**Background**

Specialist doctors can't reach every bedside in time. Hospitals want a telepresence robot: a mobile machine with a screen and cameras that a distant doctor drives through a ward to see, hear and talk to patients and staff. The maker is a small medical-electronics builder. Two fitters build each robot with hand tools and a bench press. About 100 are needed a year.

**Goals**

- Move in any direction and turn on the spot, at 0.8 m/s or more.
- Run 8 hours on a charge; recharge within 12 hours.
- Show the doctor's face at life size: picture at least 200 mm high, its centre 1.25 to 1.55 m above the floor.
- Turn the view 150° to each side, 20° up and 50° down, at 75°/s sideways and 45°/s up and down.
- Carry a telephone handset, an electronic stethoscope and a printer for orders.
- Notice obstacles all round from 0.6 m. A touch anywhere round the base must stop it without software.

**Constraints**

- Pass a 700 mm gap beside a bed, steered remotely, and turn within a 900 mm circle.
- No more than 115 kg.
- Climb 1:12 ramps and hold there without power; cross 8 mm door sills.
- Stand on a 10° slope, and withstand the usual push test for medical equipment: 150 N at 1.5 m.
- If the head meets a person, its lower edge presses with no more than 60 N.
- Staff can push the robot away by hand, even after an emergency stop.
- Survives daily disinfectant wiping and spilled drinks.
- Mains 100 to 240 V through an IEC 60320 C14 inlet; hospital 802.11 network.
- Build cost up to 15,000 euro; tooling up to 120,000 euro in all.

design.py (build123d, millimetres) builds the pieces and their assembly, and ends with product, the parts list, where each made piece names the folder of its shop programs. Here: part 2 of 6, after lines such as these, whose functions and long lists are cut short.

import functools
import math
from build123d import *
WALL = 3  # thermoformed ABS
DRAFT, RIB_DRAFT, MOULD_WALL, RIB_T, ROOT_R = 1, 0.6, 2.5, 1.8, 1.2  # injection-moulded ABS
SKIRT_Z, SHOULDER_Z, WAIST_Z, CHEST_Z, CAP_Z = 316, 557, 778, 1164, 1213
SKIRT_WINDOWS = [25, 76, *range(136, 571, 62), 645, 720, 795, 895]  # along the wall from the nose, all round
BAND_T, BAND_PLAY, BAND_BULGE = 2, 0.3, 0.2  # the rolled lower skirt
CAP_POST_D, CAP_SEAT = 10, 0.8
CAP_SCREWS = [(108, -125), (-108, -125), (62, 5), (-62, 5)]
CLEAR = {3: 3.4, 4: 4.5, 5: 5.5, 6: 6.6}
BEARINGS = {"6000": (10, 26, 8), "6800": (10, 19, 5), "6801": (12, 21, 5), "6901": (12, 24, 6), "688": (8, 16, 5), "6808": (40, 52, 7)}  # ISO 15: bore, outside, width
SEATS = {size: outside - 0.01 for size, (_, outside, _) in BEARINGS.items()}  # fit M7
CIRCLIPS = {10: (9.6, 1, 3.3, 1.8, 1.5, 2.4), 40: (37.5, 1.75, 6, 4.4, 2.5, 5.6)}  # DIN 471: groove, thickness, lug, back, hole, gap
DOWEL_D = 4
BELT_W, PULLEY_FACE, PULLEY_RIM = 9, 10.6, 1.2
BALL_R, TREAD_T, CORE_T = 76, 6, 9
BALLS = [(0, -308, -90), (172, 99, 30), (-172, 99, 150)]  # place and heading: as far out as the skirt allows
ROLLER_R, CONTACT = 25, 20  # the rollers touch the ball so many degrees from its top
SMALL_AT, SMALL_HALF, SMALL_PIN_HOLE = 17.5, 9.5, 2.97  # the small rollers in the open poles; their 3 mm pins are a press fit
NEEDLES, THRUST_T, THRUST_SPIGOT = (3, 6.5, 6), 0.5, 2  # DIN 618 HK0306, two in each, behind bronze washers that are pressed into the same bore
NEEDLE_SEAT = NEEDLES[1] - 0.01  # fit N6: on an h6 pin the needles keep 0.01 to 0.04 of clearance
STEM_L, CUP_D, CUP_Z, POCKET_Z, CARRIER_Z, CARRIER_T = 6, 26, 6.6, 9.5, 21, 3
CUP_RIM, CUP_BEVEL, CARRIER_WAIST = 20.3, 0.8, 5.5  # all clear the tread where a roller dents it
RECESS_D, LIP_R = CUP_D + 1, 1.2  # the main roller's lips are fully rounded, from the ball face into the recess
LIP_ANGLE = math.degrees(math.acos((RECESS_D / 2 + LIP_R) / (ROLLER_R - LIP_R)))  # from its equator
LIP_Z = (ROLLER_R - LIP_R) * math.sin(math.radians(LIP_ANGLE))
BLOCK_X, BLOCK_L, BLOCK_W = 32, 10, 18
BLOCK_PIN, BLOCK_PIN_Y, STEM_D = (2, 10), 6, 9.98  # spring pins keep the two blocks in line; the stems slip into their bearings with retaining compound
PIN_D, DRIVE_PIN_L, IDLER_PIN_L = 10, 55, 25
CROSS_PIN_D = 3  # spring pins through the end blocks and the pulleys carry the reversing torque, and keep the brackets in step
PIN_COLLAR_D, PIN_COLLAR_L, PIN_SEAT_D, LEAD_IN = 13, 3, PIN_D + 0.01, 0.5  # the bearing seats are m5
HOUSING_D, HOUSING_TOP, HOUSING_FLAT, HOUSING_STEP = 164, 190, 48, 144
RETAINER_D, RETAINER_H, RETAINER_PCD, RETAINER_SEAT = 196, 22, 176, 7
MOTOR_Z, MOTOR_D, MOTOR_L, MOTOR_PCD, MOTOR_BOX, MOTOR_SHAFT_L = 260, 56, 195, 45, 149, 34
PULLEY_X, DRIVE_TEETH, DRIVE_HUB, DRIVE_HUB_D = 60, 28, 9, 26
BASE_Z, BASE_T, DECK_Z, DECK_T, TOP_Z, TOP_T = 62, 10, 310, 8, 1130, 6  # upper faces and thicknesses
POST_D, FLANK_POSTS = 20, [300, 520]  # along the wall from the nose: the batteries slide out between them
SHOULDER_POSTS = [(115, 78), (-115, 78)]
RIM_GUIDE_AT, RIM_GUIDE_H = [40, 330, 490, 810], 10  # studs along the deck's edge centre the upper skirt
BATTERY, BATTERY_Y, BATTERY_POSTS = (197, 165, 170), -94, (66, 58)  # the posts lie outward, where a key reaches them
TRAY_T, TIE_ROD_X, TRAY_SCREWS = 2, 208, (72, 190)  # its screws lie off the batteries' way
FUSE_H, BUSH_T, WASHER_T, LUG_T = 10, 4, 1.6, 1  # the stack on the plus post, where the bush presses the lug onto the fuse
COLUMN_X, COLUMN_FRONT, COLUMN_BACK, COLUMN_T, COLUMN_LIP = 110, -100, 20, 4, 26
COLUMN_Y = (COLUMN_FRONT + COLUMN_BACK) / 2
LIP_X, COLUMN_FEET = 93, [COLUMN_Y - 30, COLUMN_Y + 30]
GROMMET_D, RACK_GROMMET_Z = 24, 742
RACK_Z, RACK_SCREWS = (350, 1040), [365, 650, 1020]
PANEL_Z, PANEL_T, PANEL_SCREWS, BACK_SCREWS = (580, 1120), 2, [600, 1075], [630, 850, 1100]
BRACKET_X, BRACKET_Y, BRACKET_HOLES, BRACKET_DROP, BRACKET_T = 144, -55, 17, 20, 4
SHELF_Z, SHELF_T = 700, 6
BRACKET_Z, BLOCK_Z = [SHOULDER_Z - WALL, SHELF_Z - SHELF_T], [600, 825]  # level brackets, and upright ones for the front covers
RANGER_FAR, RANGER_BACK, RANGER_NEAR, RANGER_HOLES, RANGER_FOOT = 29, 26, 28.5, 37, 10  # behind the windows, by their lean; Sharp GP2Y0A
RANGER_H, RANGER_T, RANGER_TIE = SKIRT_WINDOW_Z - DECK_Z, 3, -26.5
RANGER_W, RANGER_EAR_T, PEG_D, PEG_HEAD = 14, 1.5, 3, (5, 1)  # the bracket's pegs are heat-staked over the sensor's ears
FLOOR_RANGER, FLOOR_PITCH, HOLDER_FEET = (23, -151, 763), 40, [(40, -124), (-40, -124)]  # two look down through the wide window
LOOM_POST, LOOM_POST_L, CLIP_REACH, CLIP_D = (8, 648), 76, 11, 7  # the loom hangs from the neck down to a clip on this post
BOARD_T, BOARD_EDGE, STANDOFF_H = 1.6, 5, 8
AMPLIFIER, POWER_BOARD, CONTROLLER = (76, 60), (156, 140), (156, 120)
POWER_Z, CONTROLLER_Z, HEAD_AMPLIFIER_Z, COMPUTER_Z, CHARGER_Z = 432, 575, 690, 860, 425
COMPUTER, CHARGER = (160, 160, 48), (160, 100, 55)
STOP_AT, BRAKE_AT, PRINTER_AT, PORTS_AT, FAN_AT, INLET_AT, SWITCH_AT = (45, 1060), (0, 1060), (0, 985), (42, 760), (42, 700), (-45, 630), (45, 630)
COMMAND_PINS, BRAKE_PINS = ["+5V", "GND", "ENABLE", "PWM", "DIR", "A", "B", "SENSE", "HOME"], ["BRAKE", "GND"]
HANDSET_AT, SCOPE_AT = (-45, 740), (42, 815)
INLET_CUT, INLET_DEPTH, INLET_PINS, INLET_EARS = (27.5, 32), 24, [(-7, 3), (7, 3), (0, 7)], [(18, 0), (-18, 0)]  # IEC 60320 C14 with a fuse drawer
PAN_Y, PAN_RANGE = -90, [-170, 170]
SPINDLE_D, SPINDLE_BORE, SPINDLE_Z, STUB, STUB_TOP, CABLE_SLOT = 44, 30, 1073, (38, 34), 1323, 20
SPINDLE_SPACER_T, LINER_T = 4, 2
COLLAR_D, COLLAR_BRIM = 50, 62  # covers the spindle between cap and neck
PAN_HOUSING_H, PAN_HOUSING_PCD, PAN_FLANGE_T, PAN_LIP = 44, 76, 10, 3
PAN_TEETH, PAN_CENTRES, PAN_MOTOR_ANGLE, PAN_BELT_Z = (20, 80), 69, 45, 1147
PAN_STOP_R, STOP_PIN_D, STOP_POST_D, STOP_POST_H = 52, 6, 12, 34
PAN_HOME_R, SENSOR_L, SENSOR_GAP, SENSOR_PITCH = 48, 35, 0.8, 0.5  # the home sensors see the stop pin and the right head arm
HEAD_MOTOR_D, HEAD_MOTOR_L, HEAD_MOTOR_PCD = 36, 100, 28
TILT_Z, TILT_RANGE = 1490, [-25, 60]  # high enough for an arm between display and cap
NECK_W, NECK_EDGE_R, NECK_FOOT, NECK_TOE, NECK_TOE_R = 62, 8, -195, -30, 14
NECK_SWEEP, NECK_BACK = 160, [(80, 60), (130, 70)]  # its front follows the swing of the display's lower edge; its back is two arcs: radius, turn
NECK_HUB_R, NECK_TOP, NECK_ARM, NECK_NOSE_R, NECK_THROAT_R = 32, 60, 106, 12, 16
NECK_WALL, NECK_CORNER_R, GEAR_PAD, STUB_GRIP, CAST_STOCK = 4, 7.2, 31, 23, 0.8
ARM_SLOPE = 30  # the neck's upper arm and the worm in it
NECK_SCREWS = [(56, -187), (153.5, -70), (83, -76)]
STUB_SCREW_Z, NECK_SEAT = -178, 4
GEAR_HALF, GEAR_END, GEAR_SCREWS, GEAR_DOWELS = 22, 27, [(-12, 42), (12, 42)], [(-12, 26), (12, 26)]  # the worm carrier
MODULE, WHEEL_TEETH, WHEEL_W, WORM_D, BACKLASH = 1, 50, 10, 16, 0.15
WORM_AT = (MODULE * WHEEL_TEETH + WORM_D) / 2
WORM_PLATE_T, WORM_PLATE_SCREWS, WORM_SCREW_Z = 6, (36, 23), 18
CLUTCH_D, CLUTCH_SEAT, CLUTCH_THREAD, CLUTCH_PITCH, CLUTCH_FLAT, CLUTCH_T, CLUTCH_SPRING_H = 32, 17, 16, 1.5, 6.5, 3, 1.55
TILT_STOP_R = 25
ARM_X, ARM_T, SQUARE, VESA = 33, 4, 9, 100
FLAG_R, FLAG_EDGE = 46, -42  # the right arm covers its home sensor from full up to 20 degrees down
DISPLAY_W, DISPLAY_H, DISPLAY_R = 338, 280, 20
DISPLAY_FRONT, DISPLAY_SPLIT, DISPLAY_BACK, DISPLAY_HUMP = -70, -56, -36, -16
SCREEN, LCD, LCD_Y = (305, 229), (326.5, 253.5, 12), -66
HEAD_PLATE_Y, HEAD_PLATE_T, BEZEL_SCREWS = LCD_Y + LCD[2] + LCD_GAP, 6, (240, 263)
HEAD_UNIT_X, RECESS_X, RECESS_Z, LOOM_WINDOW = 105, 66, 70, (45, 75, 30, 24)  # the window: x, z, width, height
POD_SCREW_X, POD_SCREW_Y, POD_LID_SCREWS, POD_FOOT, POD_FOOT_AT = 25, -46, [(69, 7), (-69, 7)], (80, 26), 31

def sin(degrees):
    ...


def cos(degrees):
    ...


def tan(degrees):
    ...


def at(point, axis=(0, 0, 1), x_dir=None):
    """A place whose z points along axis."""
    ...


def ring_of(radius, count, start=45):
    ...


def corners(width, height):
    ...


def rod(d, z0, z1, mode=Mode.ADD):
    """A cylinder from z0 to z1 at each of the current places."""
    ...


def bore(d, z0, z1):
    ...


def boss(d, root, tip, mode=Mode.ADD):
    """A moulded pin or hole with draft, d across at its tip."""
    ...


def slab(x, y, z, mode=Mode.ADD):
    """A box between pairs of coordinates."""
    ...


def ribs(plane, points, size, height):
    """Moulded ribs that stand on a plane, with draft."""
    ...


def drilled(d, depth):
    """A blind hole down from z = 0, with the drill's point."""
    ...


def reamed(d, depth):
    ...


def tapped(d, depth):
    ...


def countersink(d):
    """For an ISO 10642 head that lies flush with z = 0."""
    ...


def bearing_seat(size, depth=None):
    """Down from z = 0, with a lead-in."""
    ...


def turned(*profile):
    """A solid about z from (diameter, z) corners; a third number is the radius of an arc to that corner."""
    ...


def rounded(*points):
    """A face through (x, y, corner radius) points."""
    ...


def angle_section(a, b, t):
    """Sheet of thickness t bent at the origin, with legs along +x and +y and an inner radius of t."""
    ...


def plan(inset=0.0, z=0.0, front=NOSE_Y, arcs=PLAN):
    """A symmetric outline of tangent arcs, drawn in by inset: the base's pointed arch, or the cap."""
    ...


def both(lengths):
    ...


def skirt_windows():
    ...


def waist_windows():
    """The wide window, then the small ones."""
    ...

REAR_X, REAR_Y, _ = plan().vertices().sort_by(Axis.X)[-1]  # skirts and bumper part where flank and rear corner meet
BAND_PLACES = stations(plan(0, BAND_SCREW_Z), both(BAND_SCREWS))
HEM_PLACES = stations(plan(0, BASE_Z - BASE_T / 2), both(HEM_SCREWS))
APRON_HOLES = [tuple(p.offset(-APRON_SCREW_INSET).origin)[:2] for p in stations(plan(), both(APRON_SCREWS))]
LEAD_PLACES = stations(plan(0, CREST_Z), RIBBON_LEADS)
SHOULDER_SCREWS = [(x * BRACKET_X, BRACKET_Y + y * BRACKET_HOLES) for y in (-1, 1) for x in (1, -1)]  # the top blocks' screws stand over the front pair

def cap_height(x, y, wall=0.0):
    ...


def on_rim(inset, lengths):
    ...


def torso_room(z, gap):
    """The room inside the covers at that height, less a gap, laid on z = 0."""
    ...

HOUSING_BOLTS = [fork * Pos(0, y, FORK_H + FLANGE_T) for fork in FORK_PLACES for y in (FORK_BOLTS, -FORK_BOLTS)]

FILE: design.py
def make_main_roller():
    rim, rim_z, seat = 2 * ROLLER_R * cos(LIP_ANGLE), ROLLER_R * sin(LIP_ANGLE), SEATS["6800"]
    inside = [(RECESS_D, STEM_L), (seat + 2 * LEAD_IN, STEM_L), (seat, STEM_L - LEAD_IN), (seat, 1), (17, 1)]
    outside = [(RECESS_D, -LIP_Z), (rim, -rim_z, -LIP_R), (rim, rim_z, -ROLLER_R), (RECESS_D, LIP_Z, -LIP_R)]
    body = turned(*outside, *inside, *[(d, -z) for d, z in inside[::-1]])
    with BuildPart() as roller:
        add(body)
        floors = [e for e in roller.edges().filter_by(GeomType.CIRCLE) if abs(2 * e.radius - RECESS_D) < 0.01 and abs(e.arc_center.Z) < 7]
        fillet(floors, 0.6)  # against cracks in the quench
    return roller.part


def make_small_roller():
    crown, seat = SMALL_HALF - LEAD_IN, NEEDLE_SEAT
    edge = 2 * (math.sqrt(ROLLER_R**2 - crown**2) - SMALL_AT)
    end = edge - 2 * LEAD_IN
    return turned((seat, -SMALL_HALF), (end, -SMALL_HALF), (edge, -crown), (edge, crown, -ROLLER_R), (end, SMALL_HALF), (seat, SMALL_HALF))


def make_thrust_washer():
    """Its flange lies on the small roller's end, at z = 0."""
    hole, spigot = NEEDLES[0] + 0.2, NEEDLE_SEAT + 0.03
    return turned((hole, THRUST_T), (9, THRUST_T), (9, 0), (spigot, 0), (spigot, 0.3 - THRUST_SPIGOT), (spigot - 0.6, -THRUST_SPIGOT), (hole, -THRUST_SPIGOT))


BLOCK_PINS = [(BLOCK_X, BLOCK_PIN_Y), (-BLOCK_X, BLOCK_PIN_Y)]


def make_roller_carrier():
    """Half of a bracket: its stem carries the main roller's bearing, its cup a small roller."""
    with BuildPart() as carrier:
        rod(STEM_D, 0, STEM_L)
        chamfer(carrier.edges().sort_by(Axis.Z)[0], LEAD_IN)
        rod(12.5, STEM_L, CUP_Z)
        rod(CUP_D, CUP_Z, CUP_RIM)
        with BuildSketch(Plane.YZ):
            with Locations((CUP_D / 2, CUP_RIM), (-CUP_D / 2, CUP_RIM)):
                RegularPolygon(CUP_BEVEL, 4)
        extrude(amount=CUP_D / 2, both=True, mode=Mode.SUBTRACT)
        with BuildSketch(Plane.XY.offset(CARRIER_Z)) as arms:
            quarter = [(CUP_D / 2 + 0.5, CARRIER_WAIST), (22, BLOCK_W / 2), (BLOCK_X + BLOCK_L / 2, BLOCK_W / 2)]
            half = [(x, -y) for x, y in quarter] + quarter[::-1]
            Polygon(*half, *[(-x, -y) for x, y in half], align=None)
        extrude(amount=CARRIER_T)
        with BuildSketch(Plane.XY.offset(CUP_RIM)):
            add(arms.sketch_local)
            Circle(CUP_D / 2, mode=Mode.INTERSECT)
        extrude(amount=CARRIER_Z - CUP_RIM)
        with BuildSketch(Plane.XY.offset(POCKET_Z)):
            RectangleRounded(16, 2 * (SMALL_HALF + THRUST_T) + 0.2, 2.2)
        extrude(amount=20, mode=Mode.SUBTRACT)
        with Locations(at((0, 0, SMALL_AT), (0, 1, 0))):
            bore(SMALL_PIN_HOLE, -CUP_D, CUP_D)
        with Locations((BLOCK_X, 0), (-BLOCK_X, 0)):
            bore(4.2, CARRIER_Z, CARRIER_Z + CARRIER_T)
        with Locations(*BLOCK_PINS):
            bore(BLOCK_PIN[0], CARRIER_Z, CARRIER_Z + CARRIER_T)
        bore(4, 0, 12)
    return carrier.part


def make_end_block():
    with BuildPart() as block:
        Box(BLOCK_L, BLOCK_W, 2 * CARRIER_Z)
        with Locations(at((0, 0, 0), (1, 0, 0))):
            bore(PIN_D, -BLOCK_L, BLOCK_L)
        with Locations(at((0, 0, CARRIER_Z)), at((0, 0, -CARRIER_Z), (0, 0, -1))):
            tapped(4, 9)
        with Locations(*[at((0, side * BLOCK_PIN_Y, side * CARRIER_Z), (0, 0, side)) for side in (1, -1)]):
            drilled(BLOCK_PIN[0], BLOCK_PIN[1] - CARRIER_T + 1)
        with Locations(at((0, 0, 0), (0, 1, 0))):
            bore(CROSS_PIN_D, -BLOCK_W, BLOCK_W)
    return block.part


PIN_GROOVE = BLOCK_L + PIN_COLLAR_L + BEARINGS["6000"][2]


def bracket_pin(length):
    """As turned: its bearing sits between the collar and a circlip, and slips over the drive pin's long end."""
    floor, past, seat = CIRCLIPS[PIN_D][0], PIN_GROOVE + CIRCLIPS[PIN_D][1] + 0.1, BLOCK_L + PIN_COLLAR_L
    end = [(PIN_D, past + 1), (PIN_D, length - 0.5)] if length == DRIVE_PIN_L else [(PIN_SEAT_D, length - 0.5)]
    return turned((0, 0), (PIN_D - 1, 0), (PIN_D, 0.5), (PIN_D, BLOCK_L), (PIN_COLLAR_D, BLOCK_L), (PIN_COLLAR_D, seat), (PIN_SEAT_D, seat), (PIN_SEAT_D, PIN_GROOVE), (floor, PIN_GROOVE),
                  (floor, past), (PIN_SEAT_D, past), *end, (PIN_D - 1, length), (0, length))


def make_drive_pin():
    body = bracket_pin(DRIVE_PIN_L)
    with BuildPart() as pin:
        add(body)
        with Locations(*[at((0, 0, z), (1, 0, 0)) for z in (BLOCK_L / 2, DRIVE_PIN_L - DRIVE_HUB / 2)]):
            bore(CROSS_PIN_D, -PIN_D, PIN_D)
    return pin.part


def make_idler_pin():
    body = bracket_pin(IDLER_PIN_L)
    with BuildPart() as pin:
        add(body)
        with Locations(at((0, 0, BLOCK_L / 2), (1, 0, 0))):
            bore(CROSS_PIN_D, -PIN_D, PIN_D)
        with Locations((0, 0, IDLER_PIN_L)):  # to hold, turn and pull it by
            tapped(5, 8)
    return pin.part


# ---- Frame
UNITS = [Pos(x, y) * Rot(0, 0, heading) for x, y, heading in BALLS]
MOTOR_PLACES = [unit * at((HOUSING_FLAT, 0, MOTOR_Z), (1, 0, 0), (0, 0, 1)) for unit in UNITS]
POST_INSET = BAND_T + BAND_PLAY + POST_D / 2  # the posts back the lower skirt and take the bumper's knocks
POSTS = on_rim(POST_INSET, [0, *both(FLANK_POSTS), plan(POST_INSET).outer_wire().length / 2])
RIM_GUIDES = on_rim(POST_INSET, both(RIM_GUIDE_AT))
DECK_AMPLIFIERS = [Pos(0, -272, DECK_Z), *[Pos(x, 112, DECK_Z) * Rot(0, 0, 180) for x in (58, -58)]]


def flat(places):
    return [(p.position.X, p.position.Y) for p in places]


def holes(d, points):
    """Round holes in the current sketch."""
    with Locations(*points):
        Circle(d / 2, mode=Mode.SUBTRACT)


def board_holes(size):
    return corners(size[0] - 2 * BOARD_EDGE, size[1] - 2 * BOARD_EDGE)


@functools.cache
def ranger_places():
    """Those on brackets: the skirt's right row and left row, then the waist's from right to left."""
    small = waist_windows()[1:]
    rows = [(p, RANGER_FAR if p.origin.Y > REAR_Y else RANGER_BACK) for p in skirt_windows()] + [(p, RANGER_NEAR) for p in small[2::-1] + small[3:]]
    return [Plane(p.origin, x_dir=p.x_dir, z_dir=p.x_dir.cross(Vector(0, 0, 1))).offset(-back).location for p, back in rows]


FLOOR_RANGERS = [at((side * FLOOR_RANGER[0], *FLOOR_RANGER[1:]), (0, -cos(FLOOR_PITCH), -sin(FLOOR_PITCH)), (0, sin(FLOOR_PITCH), -cos(FLOOR_PITCH))) for side in (1, -1)]
RANGER_EARS = [(0, RANGER_HOLES / 2), (0, -RANGER_HOLES / 2)]


def ranger_feet():
    return [p * at((0, RANGER_T - RANGER_H, -RANGER_FOOT), (0, 1, 0)) for p in ranger_places()]


def make_base_plate():
    with BuildPart() as plate:
        with BuildSketch():
            add(plan(BAND_T + BAND_PLAY))
            holes(2 * BALL_R + 3, flat(UNITS))
            holes(6, flat(unit * bolt for unit in UNITS for bolt in HOUSING_BOLTS) + [(x, BATTERY_Y) for x in (TIE_ROD_X, -TIE_ROD_X)])
            holes(5, flat(unit * Pos(*p) for unit in UNITS for p in ring_of(RETAINER_PCD / 2, 4)) + [(x, BATTERY_Y + y) for x, y in corners(*TRAY_SCREWS)])
            holes(CLEAR[6], POSTS)
            holes(4, APRON_HOLES)
            with Locations((BATTERY[0] / 2, BATTERY_Y), (-BATTERY[0] / 2, BATTERY_Y)):
                RectangleRounded(140, 120, 20, mode=Mode.SUBTRACT)
        extrude(amount=BASE_T)
        with Locations(*[at((x, y, 0), (0, 0, -1)) for x, y in POSTS]):
            countersink(6)
        with Locations(*[Pos(0, 0, BASE_T - BASE_Z) * p.offset(-BAND_T).location for p in HEM_PLACES]):
            tapped(4, 10)
    return plate.part


def post(d, length, thread):
    with BuildPart() as bar:
        rod(d, 0, length)
        chamfer(bar.edges().filter_by(GeomType.CIRCLE), 0.5)
        with Locations(at((0, 0, length)), at((0, 0, 0), (0, 0, -1))):
            tapped(thread, 2.5 * thread)
    return bar.part


def make_deck_post():
    return post(POST_D, DECK_Z - DECK_T - BASE_Z, 6)


def make_cap_post():
    return post(CAP_POST_D, round(cap_height(*CAP_SCREWS[0], WALL) - 0.4 - TOP_Z, 1), 4)


def make_loom_post():
    return post(CAP_POST_D, LOOM_POST_L, 4)


def make_battery_tray():
    half, length, (ear_x, ear_y) = BATTERY[1] / 2 + 2 * TRAY_T + 0.5, TIE_ROD_X + 8, (pitch / 2 + 8 for pitch in TRAY_SCREWS)
    with BuildPart() as tray:
        extrude(Plane.YZ * Pos(-half, 0) * angle_section(half, 24, TRAY_T), BATTERY[0] - 5, both=True)
        mirror(about=Plane.XZ)
        for side in (1, -1):
            slab((-ear_x - 4, ear_x + 4), (side * (half - 8), side * ear_y), (0, 30), Mode.SUBTRACT)
        slab((-ear_x, ear_x), (-ear_y, ear_y), (0, TRAY_T))
        slab((-length, length), (-40, 40), (0, TRAY_T))
        with Locations(*corners(*TRAY_SCREWS)):
            bore(CLEAR[5], 0, TRAY_T)
        with Locations((TIE_ROD_X, 0), (-TIE_ROD_X, 0)):
            bore(7, 0, TRAY_T)
    return tray.part


def make_battery_bar():
    with BuildPart() as bar:
        with BuildSketch():
            RectangleRounded(2 * TIE_ROD_X + 22, 30, 6)
            holes(7, [(TIE_ROD_X, 0), (-TIE_ROD_X, 0)])
        extrude(amount=4)
    return bar.part


def make_fuse_bush():
    """Keeps the live bolt off the lug and the fuse's upper face, so that all current passes the element."""
    return turned((6.2, BUSH_T), (16, BUSH_T), (16, 0), (8, 0), (8, -8), (6.2, -8))


def make_deck():
    feet = flat(ranger_feet()[:2 * len(SKIRT_WINDOWS)])
    with BuildPart() as deck:
        with BuildSketch(Plane.XY.offset(DECK_Z - DECK_T)):
            add(plan(BAND_T + BAND_PLAY))
            with Locations((0, COLUMN_Y - 12)):
                RectangleRounded(140, 94, 15, mode=Mode.SUBTRACT)
            holes(56, flat(motor * Pos(0, 0, -MOTOR_BOX) for motor in MOTOR_PLACES))
            holes(26, flat(p.location for p in LEAD_PLACES))  # notches for the bumper's leads
            holes(CLEAR[6], POSTS + SHOULDER_POSTS)
            holes(6, RIM_GUIDES)
            holes(5, [(x, y) for x in (LIP_X, -LIP_X) for y in COLUMN_FEET])
            holes(4, feet)
            holes(3, flat(board * Pos(*p) for board in DECK_AMPLIFIERS for p in board_holes(AMPLIFIER)))
        extrude(amount=DECK_T)
        with Locations(*[p.offset(-BAND_T) for p in BAND_PLACES]):
            tapped(4, 10)
    return deck.part


def make_column_side():
    """A pan whose web lies on x = 0, with its four lips toward -x; its foot stands on z = 0."""
    half, height, t = (COLUMN_BACK - COLUMN_FRONT) / 2, TOP_Z - TOP_T - DECK_Z, COLUMN_T
    lip = LIP_X - COLUMN_X
    with BuildPart() as side:
        extrude(Pos(0, -half, 10) * Rot(0, 0, 90) * angle_section(half, COLUMN_LIP, t), height - 20, dir=(0, 0, 1))
        for z, turn in ((0, 90), (height, 180)):
            extrude(Plane.XZ * Pos(0, z) * Rot(0, 0, turn) * angle_section(COLUMN_LIP, COLUMN_LIP, t), half - 10, dir=(0, -1, 0))
        with Locations(*[at((lip, -half, z - DECK_Z), (0, 1, 0)) for z in RACK_SCREWS + PANEL_SCREWS + BACK_SCREWS]):
            bore(4, 0, t)
        with Locations((lip, COLUMN_FEET[0] - COLUMN_Y)):
            bore(CLEAR[5], 0, t)
            bore(4, height - t, height)
        with Locations(*[at((0, -abs(y - COLUMN_Y), z - BRACKET_DROP - DECK_Z), (-1, 0, 0)) for z in BRACKET_Z for y in BRACKET_BOLTS]):
            bore(4, 0, t)
        with Locations(*[at((0, 0, z + y - BRACKET_Y - DECK_Z), (-1, 0, 0)) for z in BLOCK_Z for y in BRACKET_BOLTS]):
            bore(4, 0, t)
        mirror(about=Plane.XZ)
    return side.part


BRACKET_BOLTS = [COLUMN_Y, 2 * BRACKET_Y - COLUMN_Y]


def make_side_bracket():
    with BuildPart() as bracket:
        extrude(Plane.XZ * Rot(0, 0, -90) * angle_section(BRACKET_DROP + 9, BRACKET_X - COLUMN_X + 9, BRACKET_T), BRACKET_HOLES + 9, both=True)
        with Locations(*[(BRACKET_X - COLUMN_X, y) for y in (BRACKET_HOLES, -BRACKET_HOLES)]):
            bore(4, -BRACKET_T, 0)
        with Locations((BRACKET_X - COLUMN_X, 0)):
            bore(5, -BRACKET_T, 0)
        with Locations(*[at((0, y - BRACKET_Y, -BRACKET_DROP), (1, 0, 0)) for y in BRACKET_BOLTS]):
            bore(CLEAR[4], 0, BRACKET_T)
    return bracket.part


def make_sensor_shelf():
    feet = flat(ranger_feet()[2 * len(SKIRT_WINDOWS):])
    half, room = [(COLUMN_X + 1, -106, 6), (COLUMN_X + 1, -28, 3), (158, -28, 6), (158, -56, 6), (250, -56, 0), (250, -250, 0)], torso_room(SHELF_Z, 0.6)
    with BuildPart() as shelf:
        with BuildSketch():
            add(rounded(*half, *[(-x, y, r) for x, y, r in half[::-1]]))
            add(room, mode=Mode.INTERSECT)  # its rim backs the waist cover
            holes(4, feet + HOLDER_FEET)
            holes(CLEAR[4], SHOULDER_SCREWS)
        extrude(amount=SHELF_T)
        with Locations(*[(x, y, SHELF_T) for x, y in SHOULDER_SCREWS]):
            countersink(4)
    return shelf.part


def ranger_bracket(peg):
    """As moulded, with plain pegs of that length."""
    half, reach = RANGER_W / 2, RANGER_FOOT + 6
    with BuildPart() as bracket:
        with BuildSketch():
            add(rounded((-half, -RANGER_H, 0), (half, -RANGER_H, 0), (half, 24, 4), (-half, 24, 4)))
            with Locations((0, RANGER_TIE + 2.6), (0, RANGER_TIE - 2.6)):  # a bridge for the cable tie
                Rectangle(4, 2.2, mode=Mode.SUBTRACT)
        extrude(amount=-RANGER_T)
        for depth in (RANGER_T, reach):  # the foot, with a gusset along each side
            lean, floor, gusset = (depth - RANGER_T) * tan(RIB_DRAFT), RANGER_T + (RANGER_FOOT - depth) * tan(RIB_DRAFT), 4 + (reach - depth) / 2
            side = [(half - lean, 0), (half - lean, gusset), (half - RIB_T + lean, gusset), (half - RIB_T + lean, floor)]
            with BuildSketch(Plane((0, -RANGER_H, -depth), x_dir=(1, 0, 0))):
                Polygon(*side, *[(-x, y) for x, y in side[::-1]], align=None)
        loft(ruled=True)
        with Locations(*RANGER_EARS):
            rod(PEG_D, 0, peg)
        with Locations(at((0, -RANGER_H, -RANGER_FOOT), (0, 1, 0))):
            bore(CLEAR[4], 0, RANGER_T + 1)
    return bracket.part


def make_ranger_bracket():
    body = ranger_bracket(RANGER_EAR_T)
    with BuildPart() as bracket:
        add(body)
        with Locations(*RANGER_EARS):
            rod(PEG_HEAD[0], RANGER_EAR_T, RANGER_EAR_T + PEG_HEAD[1])
    return bracket.part


def make_ranger_holder():
    """A bridge on the sensor shelf that aims two rangers at the floor 600 mm ahead of the bumper."""
    (_, y, z), (leg, foot) = FLOOR_RANGER, HOLDER_FEET[0]
    with BuildPart() as holder:
        with Locations(Pos(-FLOOR_RANGER[0], 0) * FLOOR_RANGERS[0]):
            slab((-6, 5.5), (-leg - 7, leg + 7), (-11, 0))
        with Locations(*FLOOR_RANGERS):  # room for the plugs
            slab((-1.5, 6), (-11, 11), (-12, 1), Mode.SUBTRACT)
        with Locations((leg, 0), (-leg, 0)):
            slab((-7, 7), (y + 5, y + 13), (SHELF_Z, z + 3))
            slab((-7, 7), (y + 5, foot + 7), (SHELF_Z, SHELF_Z + RANGER_T))
        with Locations(*HOLDER_FEET):
            bore(CLEAR[4], SHELF_Z, SHELF_Z + RANGER_T)
        with Locations(*[place * Pos(*ear) for place in FLOOR_RANGERS for ear in RANGER_EARS]):
            bore(2.3, 0, -12)
    return holder.part


RACK = at((0, COLUMN_FRONT, 0), (0, 1, 0), (-1, 0, 0))  # the boards' side of the rack plate; y is the height
PANEL = at((0, COLUMN_BACK + PANEL_T, 0), (0, 1, 0), (-1, 0, 0))
RACK_BOARDS = [(POWER_BOARD, 0, POWER_Z), (CONTROLLER, 0, CONTROLLER_Z), (AMPLIFIER, -40, HEAD_AMPLIFIER_Z), (AMPLIFIER, 40, HEAD_AMPLIFIER_Z)]


def case_holes(size):
    return corners(size[0] - 40, size[1] + 14)


def make_rack_plate():
    with BuildPart() as plate:
        with BuildSketch():
            with Locations((0, sum(RACK_Z) / 2)):
                RectangleRounded(2 * COLUMN_X - 8, RACK_Z[1] - RACK_Z[0], 6)
            holes(CLEAR[4], [(x, z) for x in (LIP_X, -LIP_X) for z in RACK_SCREWS] + [LOOM_POST])
            holes(GROMMET_D, [(0, RACK_GROMMET_Z)])
            holes(3, [(x + u, z + v) for size, x, z in RACK_BOARDS for u, v in board_holes(size)])
            holes(3, [(u, z + v) for size, z in ((COMPUTER, COMPUTER_Z), (CHARGER, CHARGER_Z)) for u, v in case_holes(size)])
            for z, size in ((CONTROLLER_Z, CONTROLLER), (COMPUTER_Z, COMPUTER)):  # air to their backs
                with Locations((0, z)):
                    RectangleRounded(size[0] - 26, size[1] - 20, 12, mode=Mode.SUBTRACT)
        extrude(amount=-3)
    return plate.part


HOLDER_SCREWS = [(x + u, z + 60) for x, z in (HANDSET_AT, SCOPE_AT) for u in (15, -15)]
EARTH_STUDS = [(INLET_AT[0], INLET_AT[1] + z) for z in (40, 60)]  # one for each earth lead


def make_service_panel():
    with BuildPart() as panel:
        with BuildSketch():
            with Locations((0, sum(PANEL_Z) / 2)):
                RectangleRounded(2 * COLUMN_X - 8, PANEL_Z[1] - PANEL_Z[0], 6)
            holes(CLEAR[4], [(x, z) for x in (LIP_X, -LIP_X) for z in PANEL_SCREWS + BACK_SCREWS] + [(FAN_AT[0] + u, FAN_AT[1] + v) for u, v in corners(50, 50)])
            holes(22.3, [STOP_AT])  # IEC 60947-5-1
            holes(3, HOLDER_SCREWS)
            holes(4, EARTH_STUDS)
            holes(CLEAR[3], [(INLET_AT[0] + u, INLET_AT[1] + v) for u, v in INLET_EARS])
            for place, size in ((PRINTER_AT, (77, 54)), (PORTS_AT, (64, 24)), (INLET_AT, INLET_CUT), (SWITCH_AT, (19.4, 13.2)), (BRAKE_AT, (19.4, 13.2))):
                with Locations(place):
                    Rectangle(*size, mode=Mode.SUBTRACT)
            with Locations(FAN_AT, (-FAN_AT[0], STOP_AT[1])):
                with GridLocations(0, 8, 1, 6):
                    SlotOverall(38, 4.5, mode=Mode.SUBTRACT)
        extrude(amount=-PANEL_T)
    return panel.part


def holster(width):
    """A pocket with a flared mouth; the cord leaves through the slot in its floor."""
    half = width / 2
    with BuildPart() as pocket:
        with BuildSketch(Plane.XZ):
            with Locations((0, 24)):
                RectangleRounded(width + 8, 48, 5)
        extrude(amount=-50)
        slab((-20, 20), (0, 68), (0, 3))
        with BuildSketch(Plane.XY.offset(3)):
            Polygon((-half, 3), (half, 3), (half, 45), (half + 2, 50), (-half - 2, 50), (-half, 45), align=None)
        extrude(amount=42, mode=Mode.SUBTRACT)
        slab((-6, 6), (0, 50), (16, 48), Mode.SUBTRACT)
        with Locations((15, 60), (-15, 60)):
            bore(CLEAR[3], 0, 3)
    return pocket.part


def make_holster():
    return holster(49)


def make_scope_holster():
    return holster(32)


def circuit_board(size):
    with BuildPart() as board:
        with BuildSketch():
            Rectangle(*size)
            holes(3.2, board_holes(size))
        extrude(amount=BOARD_T)
    return board.part


def axis_pins(n):
    """The controller's nets on an axis socket; ROLL enables the balls; HOME is a bumper strip on the rear balls' axes, and a home sensor on the head's."""
    return COMMAND_PINS[:2] + ["ROLL" if n <= len(BALLS) else "ENABLE"] + [f"{net}{n}" if net != "HOME" or n > 1 else None for net in COMMAND_PINS[3:]]


def make_amplifier_board():
    return circuit_board(AMPLIFIER)


def make_power_board():
    return circuit_board(POWER_BOARD)


def make_controller_board():
    return circuit_board(CONTROLLER)


# ---- Pan unit
PAN_MOTOR_AT = Pos(0, PAN_Y) * Rot(0, 0, PAN_MOTOR_ANGLE) * Pos(PAN_CENTRES, 0)
PAN_HOUSING_SCREWS = [(x, PAN_Y + y) for x, y in ring_of(PAN_HOUSING_PCD / 2, 4)]


def make_top_plate():
    half = [(COLUMN_X - 4, COLUMN_BACK - 1, 8), (160, -40, 20), (160, -100, 20), (124, -140, 20)]
    with BuildPart() as plate:
        with BuildSketch():
            add(rounded(*half, *[(-x, y, r) for x, y, r in half[::-1]]))
            holes(SPINDLE_D + 5, [(0, PAN_Y)])
            holes(CLEAR[5], PAN_HOUSING_SCREWS)
            holes(CLEAR[4], CAP_SCREWS + [(x, y) for x in (LIP_X, -LIP_X) for y in COLUMN_FEET])
            holes(4, SHOULDER_SCREWS[:2])
            holes(5, [(PAN_HOME_R, PAN_Y)])
            holes(6, [(-PAN_STOP_R, PAN_Y)])
            with Locations(PAN_MOTOR_AT):  # slots, to tension the belt
                SlotOverall(24, 22.4, mode=Mode.SUBTRACT)
                with GridLocations(0, HEAD_MOTOR_PCD * cos(45), 1, 2):
                    SlotOverall(HEAD_MOTOR_PCD * cos(45) + 5.6, 4, mode=Mode.SUBTRACT)
        extrude(amount=TOP_T)
    return plate.part


def make_pan_housing():
    """Hangs from z = 0."""
    seat, h = SEATS["6808"], PAN_HOUSING_H
    body = turned((seat + 1, 0), (seat, -0.5), (seat, PAN_LIP - h), (seat - 2.5, PAN_LIP - h), (seat - 2.5, -h), (61, -h), (62, 0.5 - h), (62, -PAN_FLANGE_T), (88, -PAN_FLANGE_T), (88, 0))
    with BuildPart() as housing:
        add(body)
        with Locations(*ring_of(PAN_HOUSING_PCD / 2, 4)):
            bore(5, 0, -PAN_FLANGE_T)
    return housing.part


def make_pan_spacer():
    length = PAN_HOUSING_H - PAN_LIP - 2 * BEARINGS["6808"][2]
    return turned((48, 0), (51.8, 0), (51.8, length), (48, length))


NECK_Z = TILT_Z + NECK_FOOT
PAN_BEARING_Z = [TOP_Z - TOP_T - PAN_HOUSING_H + PAN_LIP, TOP_Z - TOP_T - BEARINGS["6808"][2]]
PAN_HUB_Z = PAN_BELT_Z + PULLEY_FACE / 2 + PULLEY_RIM + 6
SPINDLE_GROOVE = PAN_BEARING_Z[0] - SPINDLE_SPACER_T  # below the housing, where pliers reach it


def spindle_blank():
    seat, groove, shoulder = BEARINGS["6808"][0], SPINDLE_GROOVE, TOP_Z - TOP_T
    return turned((SPINDLE_BORE, SPINDLE_Z), (seat - 1.6, SPINDLE_Z), (seat, SPINDLE_Z + 0.8), (seat, groove - 1.85), (37.5, groove - 1.85), (37.5, groove), (seat, groove),  # DIN 471 groove
                  (seat, shoulder), (SPINDLE_D, shoulder), (SPINDLE_D, STUB_TOP - 1), (SPINDLE_D - 2, STUB_TOP), (SPINDLE_BORE, STUB_TOP))


def make_pan_spindle():
    blank = spindle_blank()
    with BuildPart() as spindle:
        add(blank)
        with BuildSketch(Plane.XY.offset(NECK_Z)):  # the four flats that drive the neck
            Circle(SPINDLE_D)
            Rectangle(*STUB, mode=Mode.SUBTRACT)
        extrude(amount=40, mode=Mode.SUBTRACT)
        slab((-CABLE_SLOT / 2, CABLE_SLOT / 2), (0, SPINDLE_D), (NECK_Z + 7, STUB_TOP), Mode.SUBTRACT)  # the cables' way out
        with Locations(at((0, 0, TILT_Z + STUB_SCREW_Z), (1, 0, 0))):
            bore(4, -SPINDLE_D, SPINDLE_D)
        with Locations(at((0, 0, PAN_HUB_Z), (1, 0, 0))):  # the stop pin also drives the spindle from the wheel
            bore(STOP_PIN_D, 0, SPINDLE_D)
    return spindle.part


def make_spindle_spacer():
    return make_sleeve(BEARINGS["6808"][0] + 0.1, 43.5, SPINDLE_SPACER_T)


def make_cable_liner():
    """Keeps the loom off the spindle's steel edges, at its flared mouth and in its slot."""
    outside, inside, slot = SPINDLE_BORE - 0.3, SPINDLE_BORE - 2 * LINER_T, CABLE_SLOT - 2 * LINER_T
    tube = turned((inside, STUB_TOP), (inside, SPINDLE_Z), (inside + 16, SPINDLE_Z - 8, -8), (inside + 16, SPINDLE_Z), (outside, SPINDLE_Z), (outside, STUB_TOP))
    with BuildPart() as liner:
        add(tube)
        with BuildSketch(behind(0)):
            with Locations((0, STUB_TOP)):
                SlotOverall(2 * (STUB_TOP - NECK_Z - 7 - LINER_T), slot, rotation=90)
        extrude(amount=SPINDLE_BORE, mode=Mode.SUBTRACT)
        with Locations(at((0, 0, TILT_Z + STUB_SCREW_Z), (1, 0, 0))):  # room for the tips of the neck's screws
            bore(5, -SPINDLE_BORE, SPINDLE_BORE)
    return liner.part


def make_neck_collar():
    """Stands on the pan wheel's hub, under the neck; its brim keeps drips out of the cap's hole."""
    hole, low, brim, top = SPINDLE_D + 0.2, PAN_HUB_Z + 6, CAP_Z + 2, NECK_Z - 0.05
    return turned((hole, low), (COLLAR_D, low), (COLLAR_D, brim), (COLLAR_BRIM, brim), (COLLAR_BRIM, brim + 2), (COLLAR_D, brim + 10), (COLLAR_D, top), (hole, top))


# ---- Neck
def arm(along, across):
    """A point (y, z) of the neck's upper arm."""
    return along * cos(ARM_SLOPE) + across * sin(ARM_SLOPE), across * cos(ARM_SLOPE) - along * sin(ARM_SLOPE)


WORM = at((0, *arm(0, WORM_AT)), (0, *arm(1, 0)), (-1, 0, 0))  # z runs back to the motor, y away from the wheel
HOME_AT, LOOM_AT, TILT_STOP_AT = arm(41, 6), arm(62, -9), arm(TILT_STOP_R, 0)
NECK_SPLIT = -GEAR_HALF  # the left side is a lid, whose seam lies just short of the rounded edge
NECK_DOWELS = [arm(28, -25), (-23, -184)]  # they line up the two bearing seats; the second has a slot in the lid
NECK_SIDE_SCREWS = [(0, STUB_SCREW_Z), *[arm(*p) for p in GEAR_SCREWS]]


def dowel_slot(first, second):
    """A slot at the second dowel's place that points at the first."""
    with BuildSketch(mode=Mode.PRIVATE) as slot:
        with Locations(second):
            SlotOverall(DOWEL_D + 1, DOWEL_D, rotation=math.degrees(math.atan2(second[1] - first[1], second[0] - first[0])))
    return slot.sketch.face()

def neck_outline():
    """Seen from the side; it runs on below the foot."""
    nose, toe, throat = arm(-NECK_HUB_R, NECK_TOP), (NECK_TOE, -NECK_SWEEP), arm(math.sqrt(NECK_SWEEP**2 - NECK_HUB_R**2), -NECK_HUB_R)
    with BuildSketch(mode=Mode.PRIVATE) as side:
        with BuildLine():
            back = Line(nose, arm(NECK_ARM, NECK_TOP))
            for radius, turn in NECK_BACK:
                back = JernArc(back @ 1, back % 1, radius, -turn)
            Polyline(back @ 1, back @ 1 + (back % 1) * ((NECK_TOE - (back @ 1).X) / (back % 1).X), toe, (0, -NECK_SWEEP))
            RadiusArc((0, -NECK_SWEEP), throat, -NECK_SWEEP)
            Line(throat, arm(0, -NECK_HUB_R))
            RadiusArc(arm(0, -NECK_HUB_R), arm(-NECK_HUB_R, 0), NECK_HUB_R)
            Line(arm(-NECK_HUB_R, 0), nose)
        make_face()
        for corner, radius in ((nose, NECK_NOSE_R), (toe, NECK_TOE_R), (throat, NECK_THROAT_R)):
            fillet(side.vertices().sort_by_distance((*corner, 0))[0], radius)
    return side.sketch.face()


def neck_body():
    outline = Plane.YZ * neck_outline()
    with BuildPart(mode=Mode.PRIVATE) as body:
        extrude(outline, NECK_W / 2, both=True)
        fillet(body.edges().filter_by(Plane.YZ), NECK_EDGE_R)
        split(bisect_by=Plane.XY.offset(NECK_FOOT))
    return body.part


def neck_room(start):
    """What the walls and bosses leave free, from so far along the upper arm down to the spindle."""
    outline = neck_outline()
    with BuildSketch(mode=Mode.PRIVATE) as room:
        add(outline)
        offset(amount=-NECK_WALL)
        add(rounded(*[(*arm(along, across), 0) for along, across in ((start, -40), (start, 70), (-50, 70), (-50, -40))]), mode=Mode.SUBTRACT)
        with Locations((STUB[1] / 2 + NECK_WALL, -NECK_SWEEP), (150, NECK_FOOT + NECK_WALL)):
            Rectangle(200, 100, align=Align.MAX, mode=Mode.SUBTRACT)
        holes(10, NECK_SCREWS + NECK_DOWELS)
        offset(amount=-NECK_CORNER_R)
        offset(amount=NECK_CORNER_R)
    return room.sketch.face()


def neck_casting(side, stock=0.0):
    """The body (1) or its lid (-1), with so much stock on the faces that are milled."""
    half, flat, grip = NECK_W / 2, STUB[0] / 2 - stock, (NECK_FOOT, NECK_FOOT + STUB_GRIP)
    body, gears, duct = neck_body(), Plane.YZ * neck_room(-NECK_HUB_R), Plane.YZ * neck_room(GEAR_PAD)
    with BuildPart(mode=Mode.PRIVATE) as hollow:
        extrude(duct, half - NECK_WALL, both=True)
        fillet(hollow.edges().filter_by(Plane.YZ), NECK_EDGE_R - NECK_WALL)
    with BuildPart(mode=Mode.PRIVATE) as neck:
        add(body)
        add(hollow.part, mode=Mode.SUBTRACT)
        split(bisect_by=Plane((NECK_SPLIT - side * stock, 0, 0), z_dir=(side, 0, 0)))
        if side > 0:
            extrude(Pos(GEAR_HALF - stock, 0) * gears, NECK_W, dir=(-1, 0, 0), mode=Mode.SUBTRACT)
            for depth, width, span in ((flat, STUB[1] + 0.1 - 2 * stock, grip), (STUB[0] / 2 + 0.5, STUB[1] + 1, (grip[1], -NECK_SWEEP - NECK_WALL))):  # the spindle's seat, relieved at the top
                slab((-half, depth), (-width / 2, width / 2), span, Mode.SUBTRACT)
            slab((-half, CABLE_SLOT / 2), (0, STUB[1]), (NECK_FOOT + NECK_WALL + 1, STUB_TOP - TILT_Z), Mode.SUBTRACT)
            with Locations(at((half, *LOOM_AT), (1, 0, 0))):
                bore(GROMMET_D, 0, -NECK_WALL)
        else:
            slab((NECK_SPLIT, -flat), (0.2 - STUB[1] / 2 - stock, STUB[1] / 2 - 0.2 + stock), (grip[0], grip[1] + stock))
    return neck.part


def neck_half(side):
    half, casting, slot = NECK_W / 2, neck_casting(side), Plane.YZ.offset(NECK_SPLIT) * dowel_slot(*NECK_DOWELS)
    with BuildPart() as neck:
        add(casting)
        with Locations(at((side * GEAR_HALF, 0, 0), (-side, 0, 0))):
            bearing_seat("6901")
            bore(19, 0, -half)
        with Locations(*[at((side * half, y, z), (side, 0, 0)) for y, z in NECK_SIDE_SCREWS + NECK_SCREWS * (side < 0)]):
            bore(CLEAR[4], 0, -half)
            bore(8, 0, -NECK_SEAT)
        with Locations(at((0, *TILT_STOP_AT), (side, 0, 0))):
            bore(STOP_PIN_D, 0, half)
        if side > 0:
            with Locations(*[at((0, *arm(*p)), (1, 0, 0)) for p in GEAR_DOWELS]):  # they set the gear's centres
                bore(DOWEL_D, 0, half)
            with Locations(*[at((NECK_SPLIT, y, z), (-1, 0, 0)) for y, z in NECK_SCREWS]):
                tapped(4, 9)
            with Locations(*[at((NECK_SPLIT, y, z), (-1, 0, 0)) for y, z in NECK_DOWELS]):
                reamed(DOWEL_D, 8.5)
            with Locations(at((half, *HOME_AT), (1, 0, 0))):
                bore(5, 0, -NECK_WALL)
        else:
            with Locations(at((NECK_SPLIT, *NECK_DOWELS[0]), (1, 0, 0))):
                reamed(DOWEL_D, 4.5)
            extrude(slot, 4.5, dir=(-1, 0, 0), mode=Mode.SUBTRACT)
    return neck.part


def make_neck_right():
    return neck_half(1)


def make_neck_left():
    return neck_half(-1)


def make_worm_carrier():
    dowels = [(across - WORM_AT, along) for along, across in GEAR_DOWELS]
    slot = Plane.YZ * dowel_slot(*dowels)
    with BuildPart() as carrier:
        with BuildSketch(Plane.YZ):
            add(rounded((-15, -GEAR_END, 0), (19, -GEAR_END, 6), (19, GEAR_END, 0), (-15, GEAR_END, 0)))
        extrude(amount=GEAR_HALF, both=True)
        with BuildSketch(Plane.XZ):
            RectangleRounded(28, 40, 5.2)
        extrude(amount=20, both=True, mode=Mode.SUBTRACT)
        with Locations((0, 0, GEAR_END)):
            bearing_seat("6801", 12)
        bore(SEATS["688"], -25, -15)
        bore(13, -GEAR_END, 0)
        with Locations(*[(x, y, GEAR_END) for x, y in corners(*WORM_PLATE_SCREWS)]):
            tapped(3, 8)
        with Locations(*[at((0, across - WORM_AT, along), (1, 0, 0)) for along, across in GEAR_SCREWS]):
            bore(4, -GEAR_HALF, GEAR_HALF)
        with Locations(at((0, *dowels[0]), (-1, 0, 0))):
            bore(DOWEL_D, 0, GEAR_HALF)
        extrude(slot, GEAR_HALF, dir=(-1, 0, 0), mode=Mode.SUBTRACT)
    return carrier.part


def make_worm_motor_plate():
    with BuildPart() as plate:
        with BuildSketch():
            RectangleRounded(2 * GEAR_HALF - 0.4, HEAD_MOTOR_D, 2)
            holes(18, [(0, 0)])
            holes(CLEAR[3], corners(*WORM_PLATE_SCREWS) + ring_of(HEAD_MOTOR_PCD / 2, 4, 0))
        extrude(amount=WORM_PLATE_T)
        bore(22.1, WORM_PLATE_T - 2.5, WORM_PLATE_T)
        with Locations(*ring_of(HEAD_MOTOR_PCD / 2, 4, 0)):
            bore(6, 0, 2)
    return plate.part


WORM_HALF, WORM_LEAD = 10, math.pi * MODULE
WORM_PHASE = (0.25 - ARM_SLOPE * WHEEL_TEETH / 360) % 1  # in mesh with the head level


def worm_blank():
    tip = WORM_D + 2 * MODULE
    return turned((0, -25), (7, -25), (8, -24.5), (8, -20), (10.5, -20), (10.5, -WORM_HALF), (tip, -WORM_HALF), (tip, WORM_HALF), (13, WORM_HALF), (13, 15),
                  (15, 15), (15, 22), (12, 22), (12, GEAR_END - 0.5), (11, GEAR_END), (0, GEAR_END))


def make_worm():
    root, top = WORM_D / 2 - 1.25 * MODULE, WORM_D / 2 + 1.2 * MODULE
    low, high = (WORM_LEAD / 4 + (r - WORM_D / 2) * tan(20) for r in (root, top))
    section = Face(Wire.make_polygon([(root, 0, -low), (top, 0, -high), (top, 0, high), (root, 0, low)]))
    groove, blank = Solid.sweep(section, Edge.make_helix(WORM_LEAD, WORM_LEAD, WORM_D / 2), is_frenet=True), worm_blank()
    with BuildPart() as worm:
        add(blank, rotation=(0, 0, 37))
        for turn in range(-4, 4):
            add(Pos(0, 0, (turn + WORM_PHASE) * WORM_LEAD) * groove, mode=Mode.SUBTRACT, clean=False)
        with Locations((0, 0, GEAR_END)):
            drilled(6, 20)
        with Locations(at((0, 0, WORM_SCREW_Z), (0, 1, 0))):
            bore(3, 0, 10)
    return worm.part


def wheel_blank():
    tip = MODULE * (WHEEL_TEETH + 2)
    return turned((CLUTCH_SEAT, -WHEEL_W / 2), (tip, -WHEEL_W / 2), (tip, WHEEL_W / 2), (CLUTCH_SEAT, WHEEL_W / 2))


WHEEL_HELIX = math.degrees(math.atan(MODULE / WORM_D))


def make_worm_wheel():
    pitch = MODULE * WHEEL_TEETH / 2
    base, twist = pitch * cos(20), math.degrees(WHEEL_W * tan(WHEEL_HELIX) / pitch)

    def flank(r, tooth, side):
        roll = math.acos(base / r)
        turn = 2 * math.pi * tooth / WHEEL_TEETH + side * ((WORM_LEAD / 2 - BACKLASH) / (2 * pitch) + tan(20) - math.radians(20) - math.tan(roll) + roll)
        return r * math.cos(turn), r * math.sin(turn)

    radii = (pitch - 1.25 * MODULE, pitch, pitch + MODULE)
    with BuildPart() as wheel:
        with BuildSketch(Plane.XY.offset(-WHEEL_W / 2).rotated((0, 0, -twist / 2)), mode=Mode.PRIVATE) as teeth:
            with BuildLine():
                for k in range(WHEEL_TEETH):
                    ThreePointArc(*[flank(r, k, -1) for r in radii])
                    Line(flank(radii[2], k, -1), flank(radii[2], k, 1))
                    ThreePointArc(*[flank(r, k, 1) for r in radii[::-1]])
                    Line(flank(radii[0], k, 1), flank(radii[0], k + 1, -1))
            make_face()
        add(Solid.extrude_linear_with_rotation(teeth.sketch.face(), (0, 0, -WHEEL_W / 2), (0, 0, WHEEL_W), twist))
        bore(CLUTCH_SEAT, -WHEEL_W, WHEEL_W)
    return wheel.part


def make_clutch_washer():  # its flat keeps the slipping wheel from turning spring and nut
    with BuildPart() as washer:
        with BuildSketch(mode=Mode.PRIVATE) as hole:
            Circle(CLUTCH_THREAD / 2 + 0.15)
            split(bisect_by=Plane.YZ.offset(CLUTCH_FLAT + 0.15), keep=Keep.BOTTOM)
        with BuildSketch():
            Circle(CLUTCH_D / 2)
            add(hole.sketch, mode=Mode.SUBTRACT)
        extrude(amount=CLUTCH_T)
    return washer.part


CLUTCH_STEP, CLUTCH_END = WHEEL_W / 2 - 0.3, 19  # where the thread's shank begins and ends


def tilt_pin_blank():
    end, face = ARM_X + ARM_T - 0.3, -WHEEL_W / 2
    half = [(14, GEAR_HALF), (12, GEAR_HALF), (12, end - 0.5), (11, end), (0, end)]
    middle = [(14, face - 4), (CLUTCH_D, face - 4), (CLUTCH_D, face), (CLUTCH_SEAT - 0.04, face), (CLUTCH_SEAT - 0.04, CLUTCH_STEP), (CLUTCH_THREAD, CLUTCH_STEP),
              (CLUTCH_THREAD, CLUTCH_END), (14, CLUTCH_END + 1)]
    return turned(*[(d, -z) for d, z in half[::-1]], *middle, *half)


def make_tilt_pin():
    blank = tilt_pin_blank()
    end = blank.bounding_box().max.Z
    with BuildPart() as pin:
        add(blank)
        with BuildSketch(Plane.XY.offset(ARM_X), Plane.YX.offset(ARM_X)):
            Circle(10)
            Rectangle(SQUARE - 0.04, SQUARE - 0.04, mode=Mode.SUBTRACT)
        extrude(amount=ARM_T, mode=Mode.SUBTRACT)
        with Locations(at((0, 0, end)), at((0, 0, -end), (0, 0, -1))):
            tapped(5, 11)
        slab((CLUTCH_FLAT, 10), (-10, 10), (CLUTCH_STEP, GEAR_HALF), Mode.SUBTRACT)
    return pin.part


def head_arm(side):
    """Bent from plate: its flange takes the display's VESA 100 screws."""
    high, root = VESA / 2 + 9, DISPLAY_BACK + 20
    hub = TILT_STOP_R + 10
    web = rounded((root, -high, 0), (0, -hub + 2, 0), (20, 20, 0), (0, high, 4), (root, high, 0))
    flag = Face(Wire.make_circle(FLAG_R)) & rounded((0, 0, 0), (DISPLAY_H * cos(FLAG_EDGE), DISPLAY_H * sin(FLAG_EDGE), 0), (0, DISPLAY_H, 0))
    with BuildPart() as bracket:
        extrude(Pos(ARM_X, DISPLAY_BACK) * angle_section(28, root - DISPLAY_BACK, ARM_T), high, both=True)
        with BuildSketch(Plane.YZ.offset(ARM_X)):
            Circle(hub)
            split(bisect_by=Plane.YZ.offset(DISPLAY_BACK + 3 * ARM_T))  # clear of the bend
            add([web, flag] if side > 0 else web)
            Rectangle(SQUARE, SQUARE, mode=Mode.SUBTRACT)
            with BuildLine(mode=Mode.PRIVATE) as sweep:  # the slot's ends meet the neck's stop pin
                CenterArc((0, 0), TILT_STOP_R, -ARM_SLOPE - TILT_RANGE[1], TILT_RANGE[1] - TILT_RANGE[0])
            SlotArc(sweep.edge(), STOP_PIN_D + 0.5, mode=Mode.SUBTRACT)
        extrude(amount=ARM_T)
        with Locations(*[at((VESA / 2, DISPLAY_BACK, z), (0, 1, 0)) for z in (VESA / 2, -VESA / 2)]):
            bore(CLEAR[4], 0, ARM_T)
        if side < 0:
            mirror(about=Plane.YZ, mode=Mode.REPLACE)
    return bracket.part


def make_head_arm_right():
    return head_arm(1)


def make_head_arm_left():
    return head_arm(-1)


# ---- Head
def behind(y):
    """A plane across the robot that faces backward; its y is the height."""
    return Plane((0, y, 0), x_dir=(-1, 0, 0), z_dir=(0, 1, 0))


def display_outline(y, inset=0.0, corner=None):
    return behind(y) * rounded(*[(x * (DISPLAY_W / 2 - inset), z * (DISPLAY_H / 2 - inset), corner or DISPLAY_R - inset) for x, z in ((1, 1), (-1, 1), (-1, -1), (1, -1))])


BEZEL_RIM = DISPLAY_SPLIT - 0.3


def bezel_room():
    with BuildPart(mode=Mode.PRIVATE) as room:
        extrude(-display_outline(BEZEL_RIM, WALL), BEZEL_RIM - LCD_Y, taper=DRAFT)
        fillet(room.faces().sort_by(Axis.Y)[0].edges(), ROOT_R)
    return room.part


def make_bezel():
    room = bezel_room()
    with BuildPart() as bezel:
        extrude(-display_outline(BEZEL_RIM), BEZEL_RIM - DISPLAY_FRONT, taper=DRAFT)
        fillet(bezel.faces().sort_by(Axis.Y)[0].edges(), 5)
        add(room, mode=Mode.SUBTRACT)
        for y, bevel in ((DISPLAY_FRONT, 6), (LCD_Y - 1, 0.1), (LCD_Y, 0)):
            with BuildSketch(behind(y)):
                RectangleRounded(SCREEN[0] + bevel, SCREEN[1] + bevel, 1 + bevel / 2)
        loft(ruled=True, mode=Mode.SUBTRACT)
        ribs(behind(LCD_Y), [(side * (LCD[0] / 2 + 2.3), z) for side in (1, -1) for z in (-80, 0, 80)], (4, RIB_T), 8)  # they centre the panel
        ribs(behind(LCD_Y), corners(LCD[0] / 2, LCD[1] + 11.6), (RIB_T, 11), 8)
        ribs(behind(LCD_Y), corners(BEZEL_SCREWS[0], BEZEL_SCREWS[1] + 9), (RIB_T, 4), 8)
        with Locations(behind(0)):
            with Locations(*corners(*BEZEL_SCREWS)):
                boss(7.5, LCD_Y, HEAD_PLATE_Y)
                boss(2.7, HEAD_PLATE_Y, LCD_Y, Mode.SUBTRACT)
    return bezel.part


HEAD_UNIT_SCREWS = [(x, z) for x in (HEAD_UNIT_X, -HEAD_UNIT_X) for z in (-96, 16)]


def make_head_plate():
    with BuildPart() as plate:
        with BuildSketch():
            RectangleRounded(DISPLAY_W - 50, DISPLAY_H - 9, 10)
            with Locations((0, DISPLAY_H / 2)):
                RectangleRounded(90, 26, 4, mode=Mode.SUBTRACT)
            RectangleRounded(76, 150, 15, mode=Mode.SUBTRACT)
            for x, z, width, height in ((HEAD_UNIT_X, -40, 48, 92), (HEAD_UNIT_X - 5, 72, 64, 90), (46, -107, 80, 30), (28, 100, 46, 26)):
                with Locations((x, z), (-x, z)):
                    RectangleRounded(width, height, 8, mode=Mode.SUBTRACT)
            holes(3.8, corners(*BEZEL_SCREWS))
            holes(4, corners(VESA, VESA))
            holes(3, HEAD_UNIT_SCREWS)
        extrude(amount=HEAD_PLATE_T)
    return plate.part


def back_body(wall):
    floor, half, edge = DISPLAY_BACK - wall, RECESS_X + wall, WALL + ROOT_R - wall
    recess = behind(floor) * rounded((-half, -DISPLAY_H, 0), (half, -DISPLAY_H, 0), (half, RECESS_Z + wall, 4 + wall), (-half, RECESS_Z + wall, 4 + wall))
    with BuildPart(mode=Mode.PRIVATE) as body:
        loft([display_outline(y, inset + 0.75 * wall, 14 - wall) for y, inset in ((floor, 15), (DISPLAY_HUMP - wall, 21))])
        extrude(recess, 25, taper=-DRAFT, mode=Mode.SUBTRACT)
        fillet([e for e in body.edges() if abs(e.center().X) < half + 1 and e.center().Z < 0 and abs((e % 0).Y) > 0.5], 8 - wall)  # the recess's mouth
        fillet(body.faces().sort_by(Axis.Y)[-1].edges(), edge)
        extrude(display_outline(DISPLAY_SPLIT, wall), floor - DISPLAY_SPLIT, taper=DRAFT)
        fillet(body.faces().filter_by(Axis.Y).sort_by(Axis.Y)[1].outer_wire().edges(), edge)
        fillet(body.faces().filter_by(Axis.Y).sort_by(Axis.Y)[1].inner_wires()[0].edges(), ROOT_R + wall)
    return body.part


POD_SEAT = at((0, POD_SCREW_Y, DISPLAY_H / 2 - (POD_SCREW_Y - DISPLAY_SPLIT) * tan(DRAFT)), (0, sin(DRAFT), cos(DRAFT)), (1, 0, 0))  # on the display back's top
POD_SCREWS = [(POD_SCREW_X, 0), (-POD_SCREW_X, 0)]
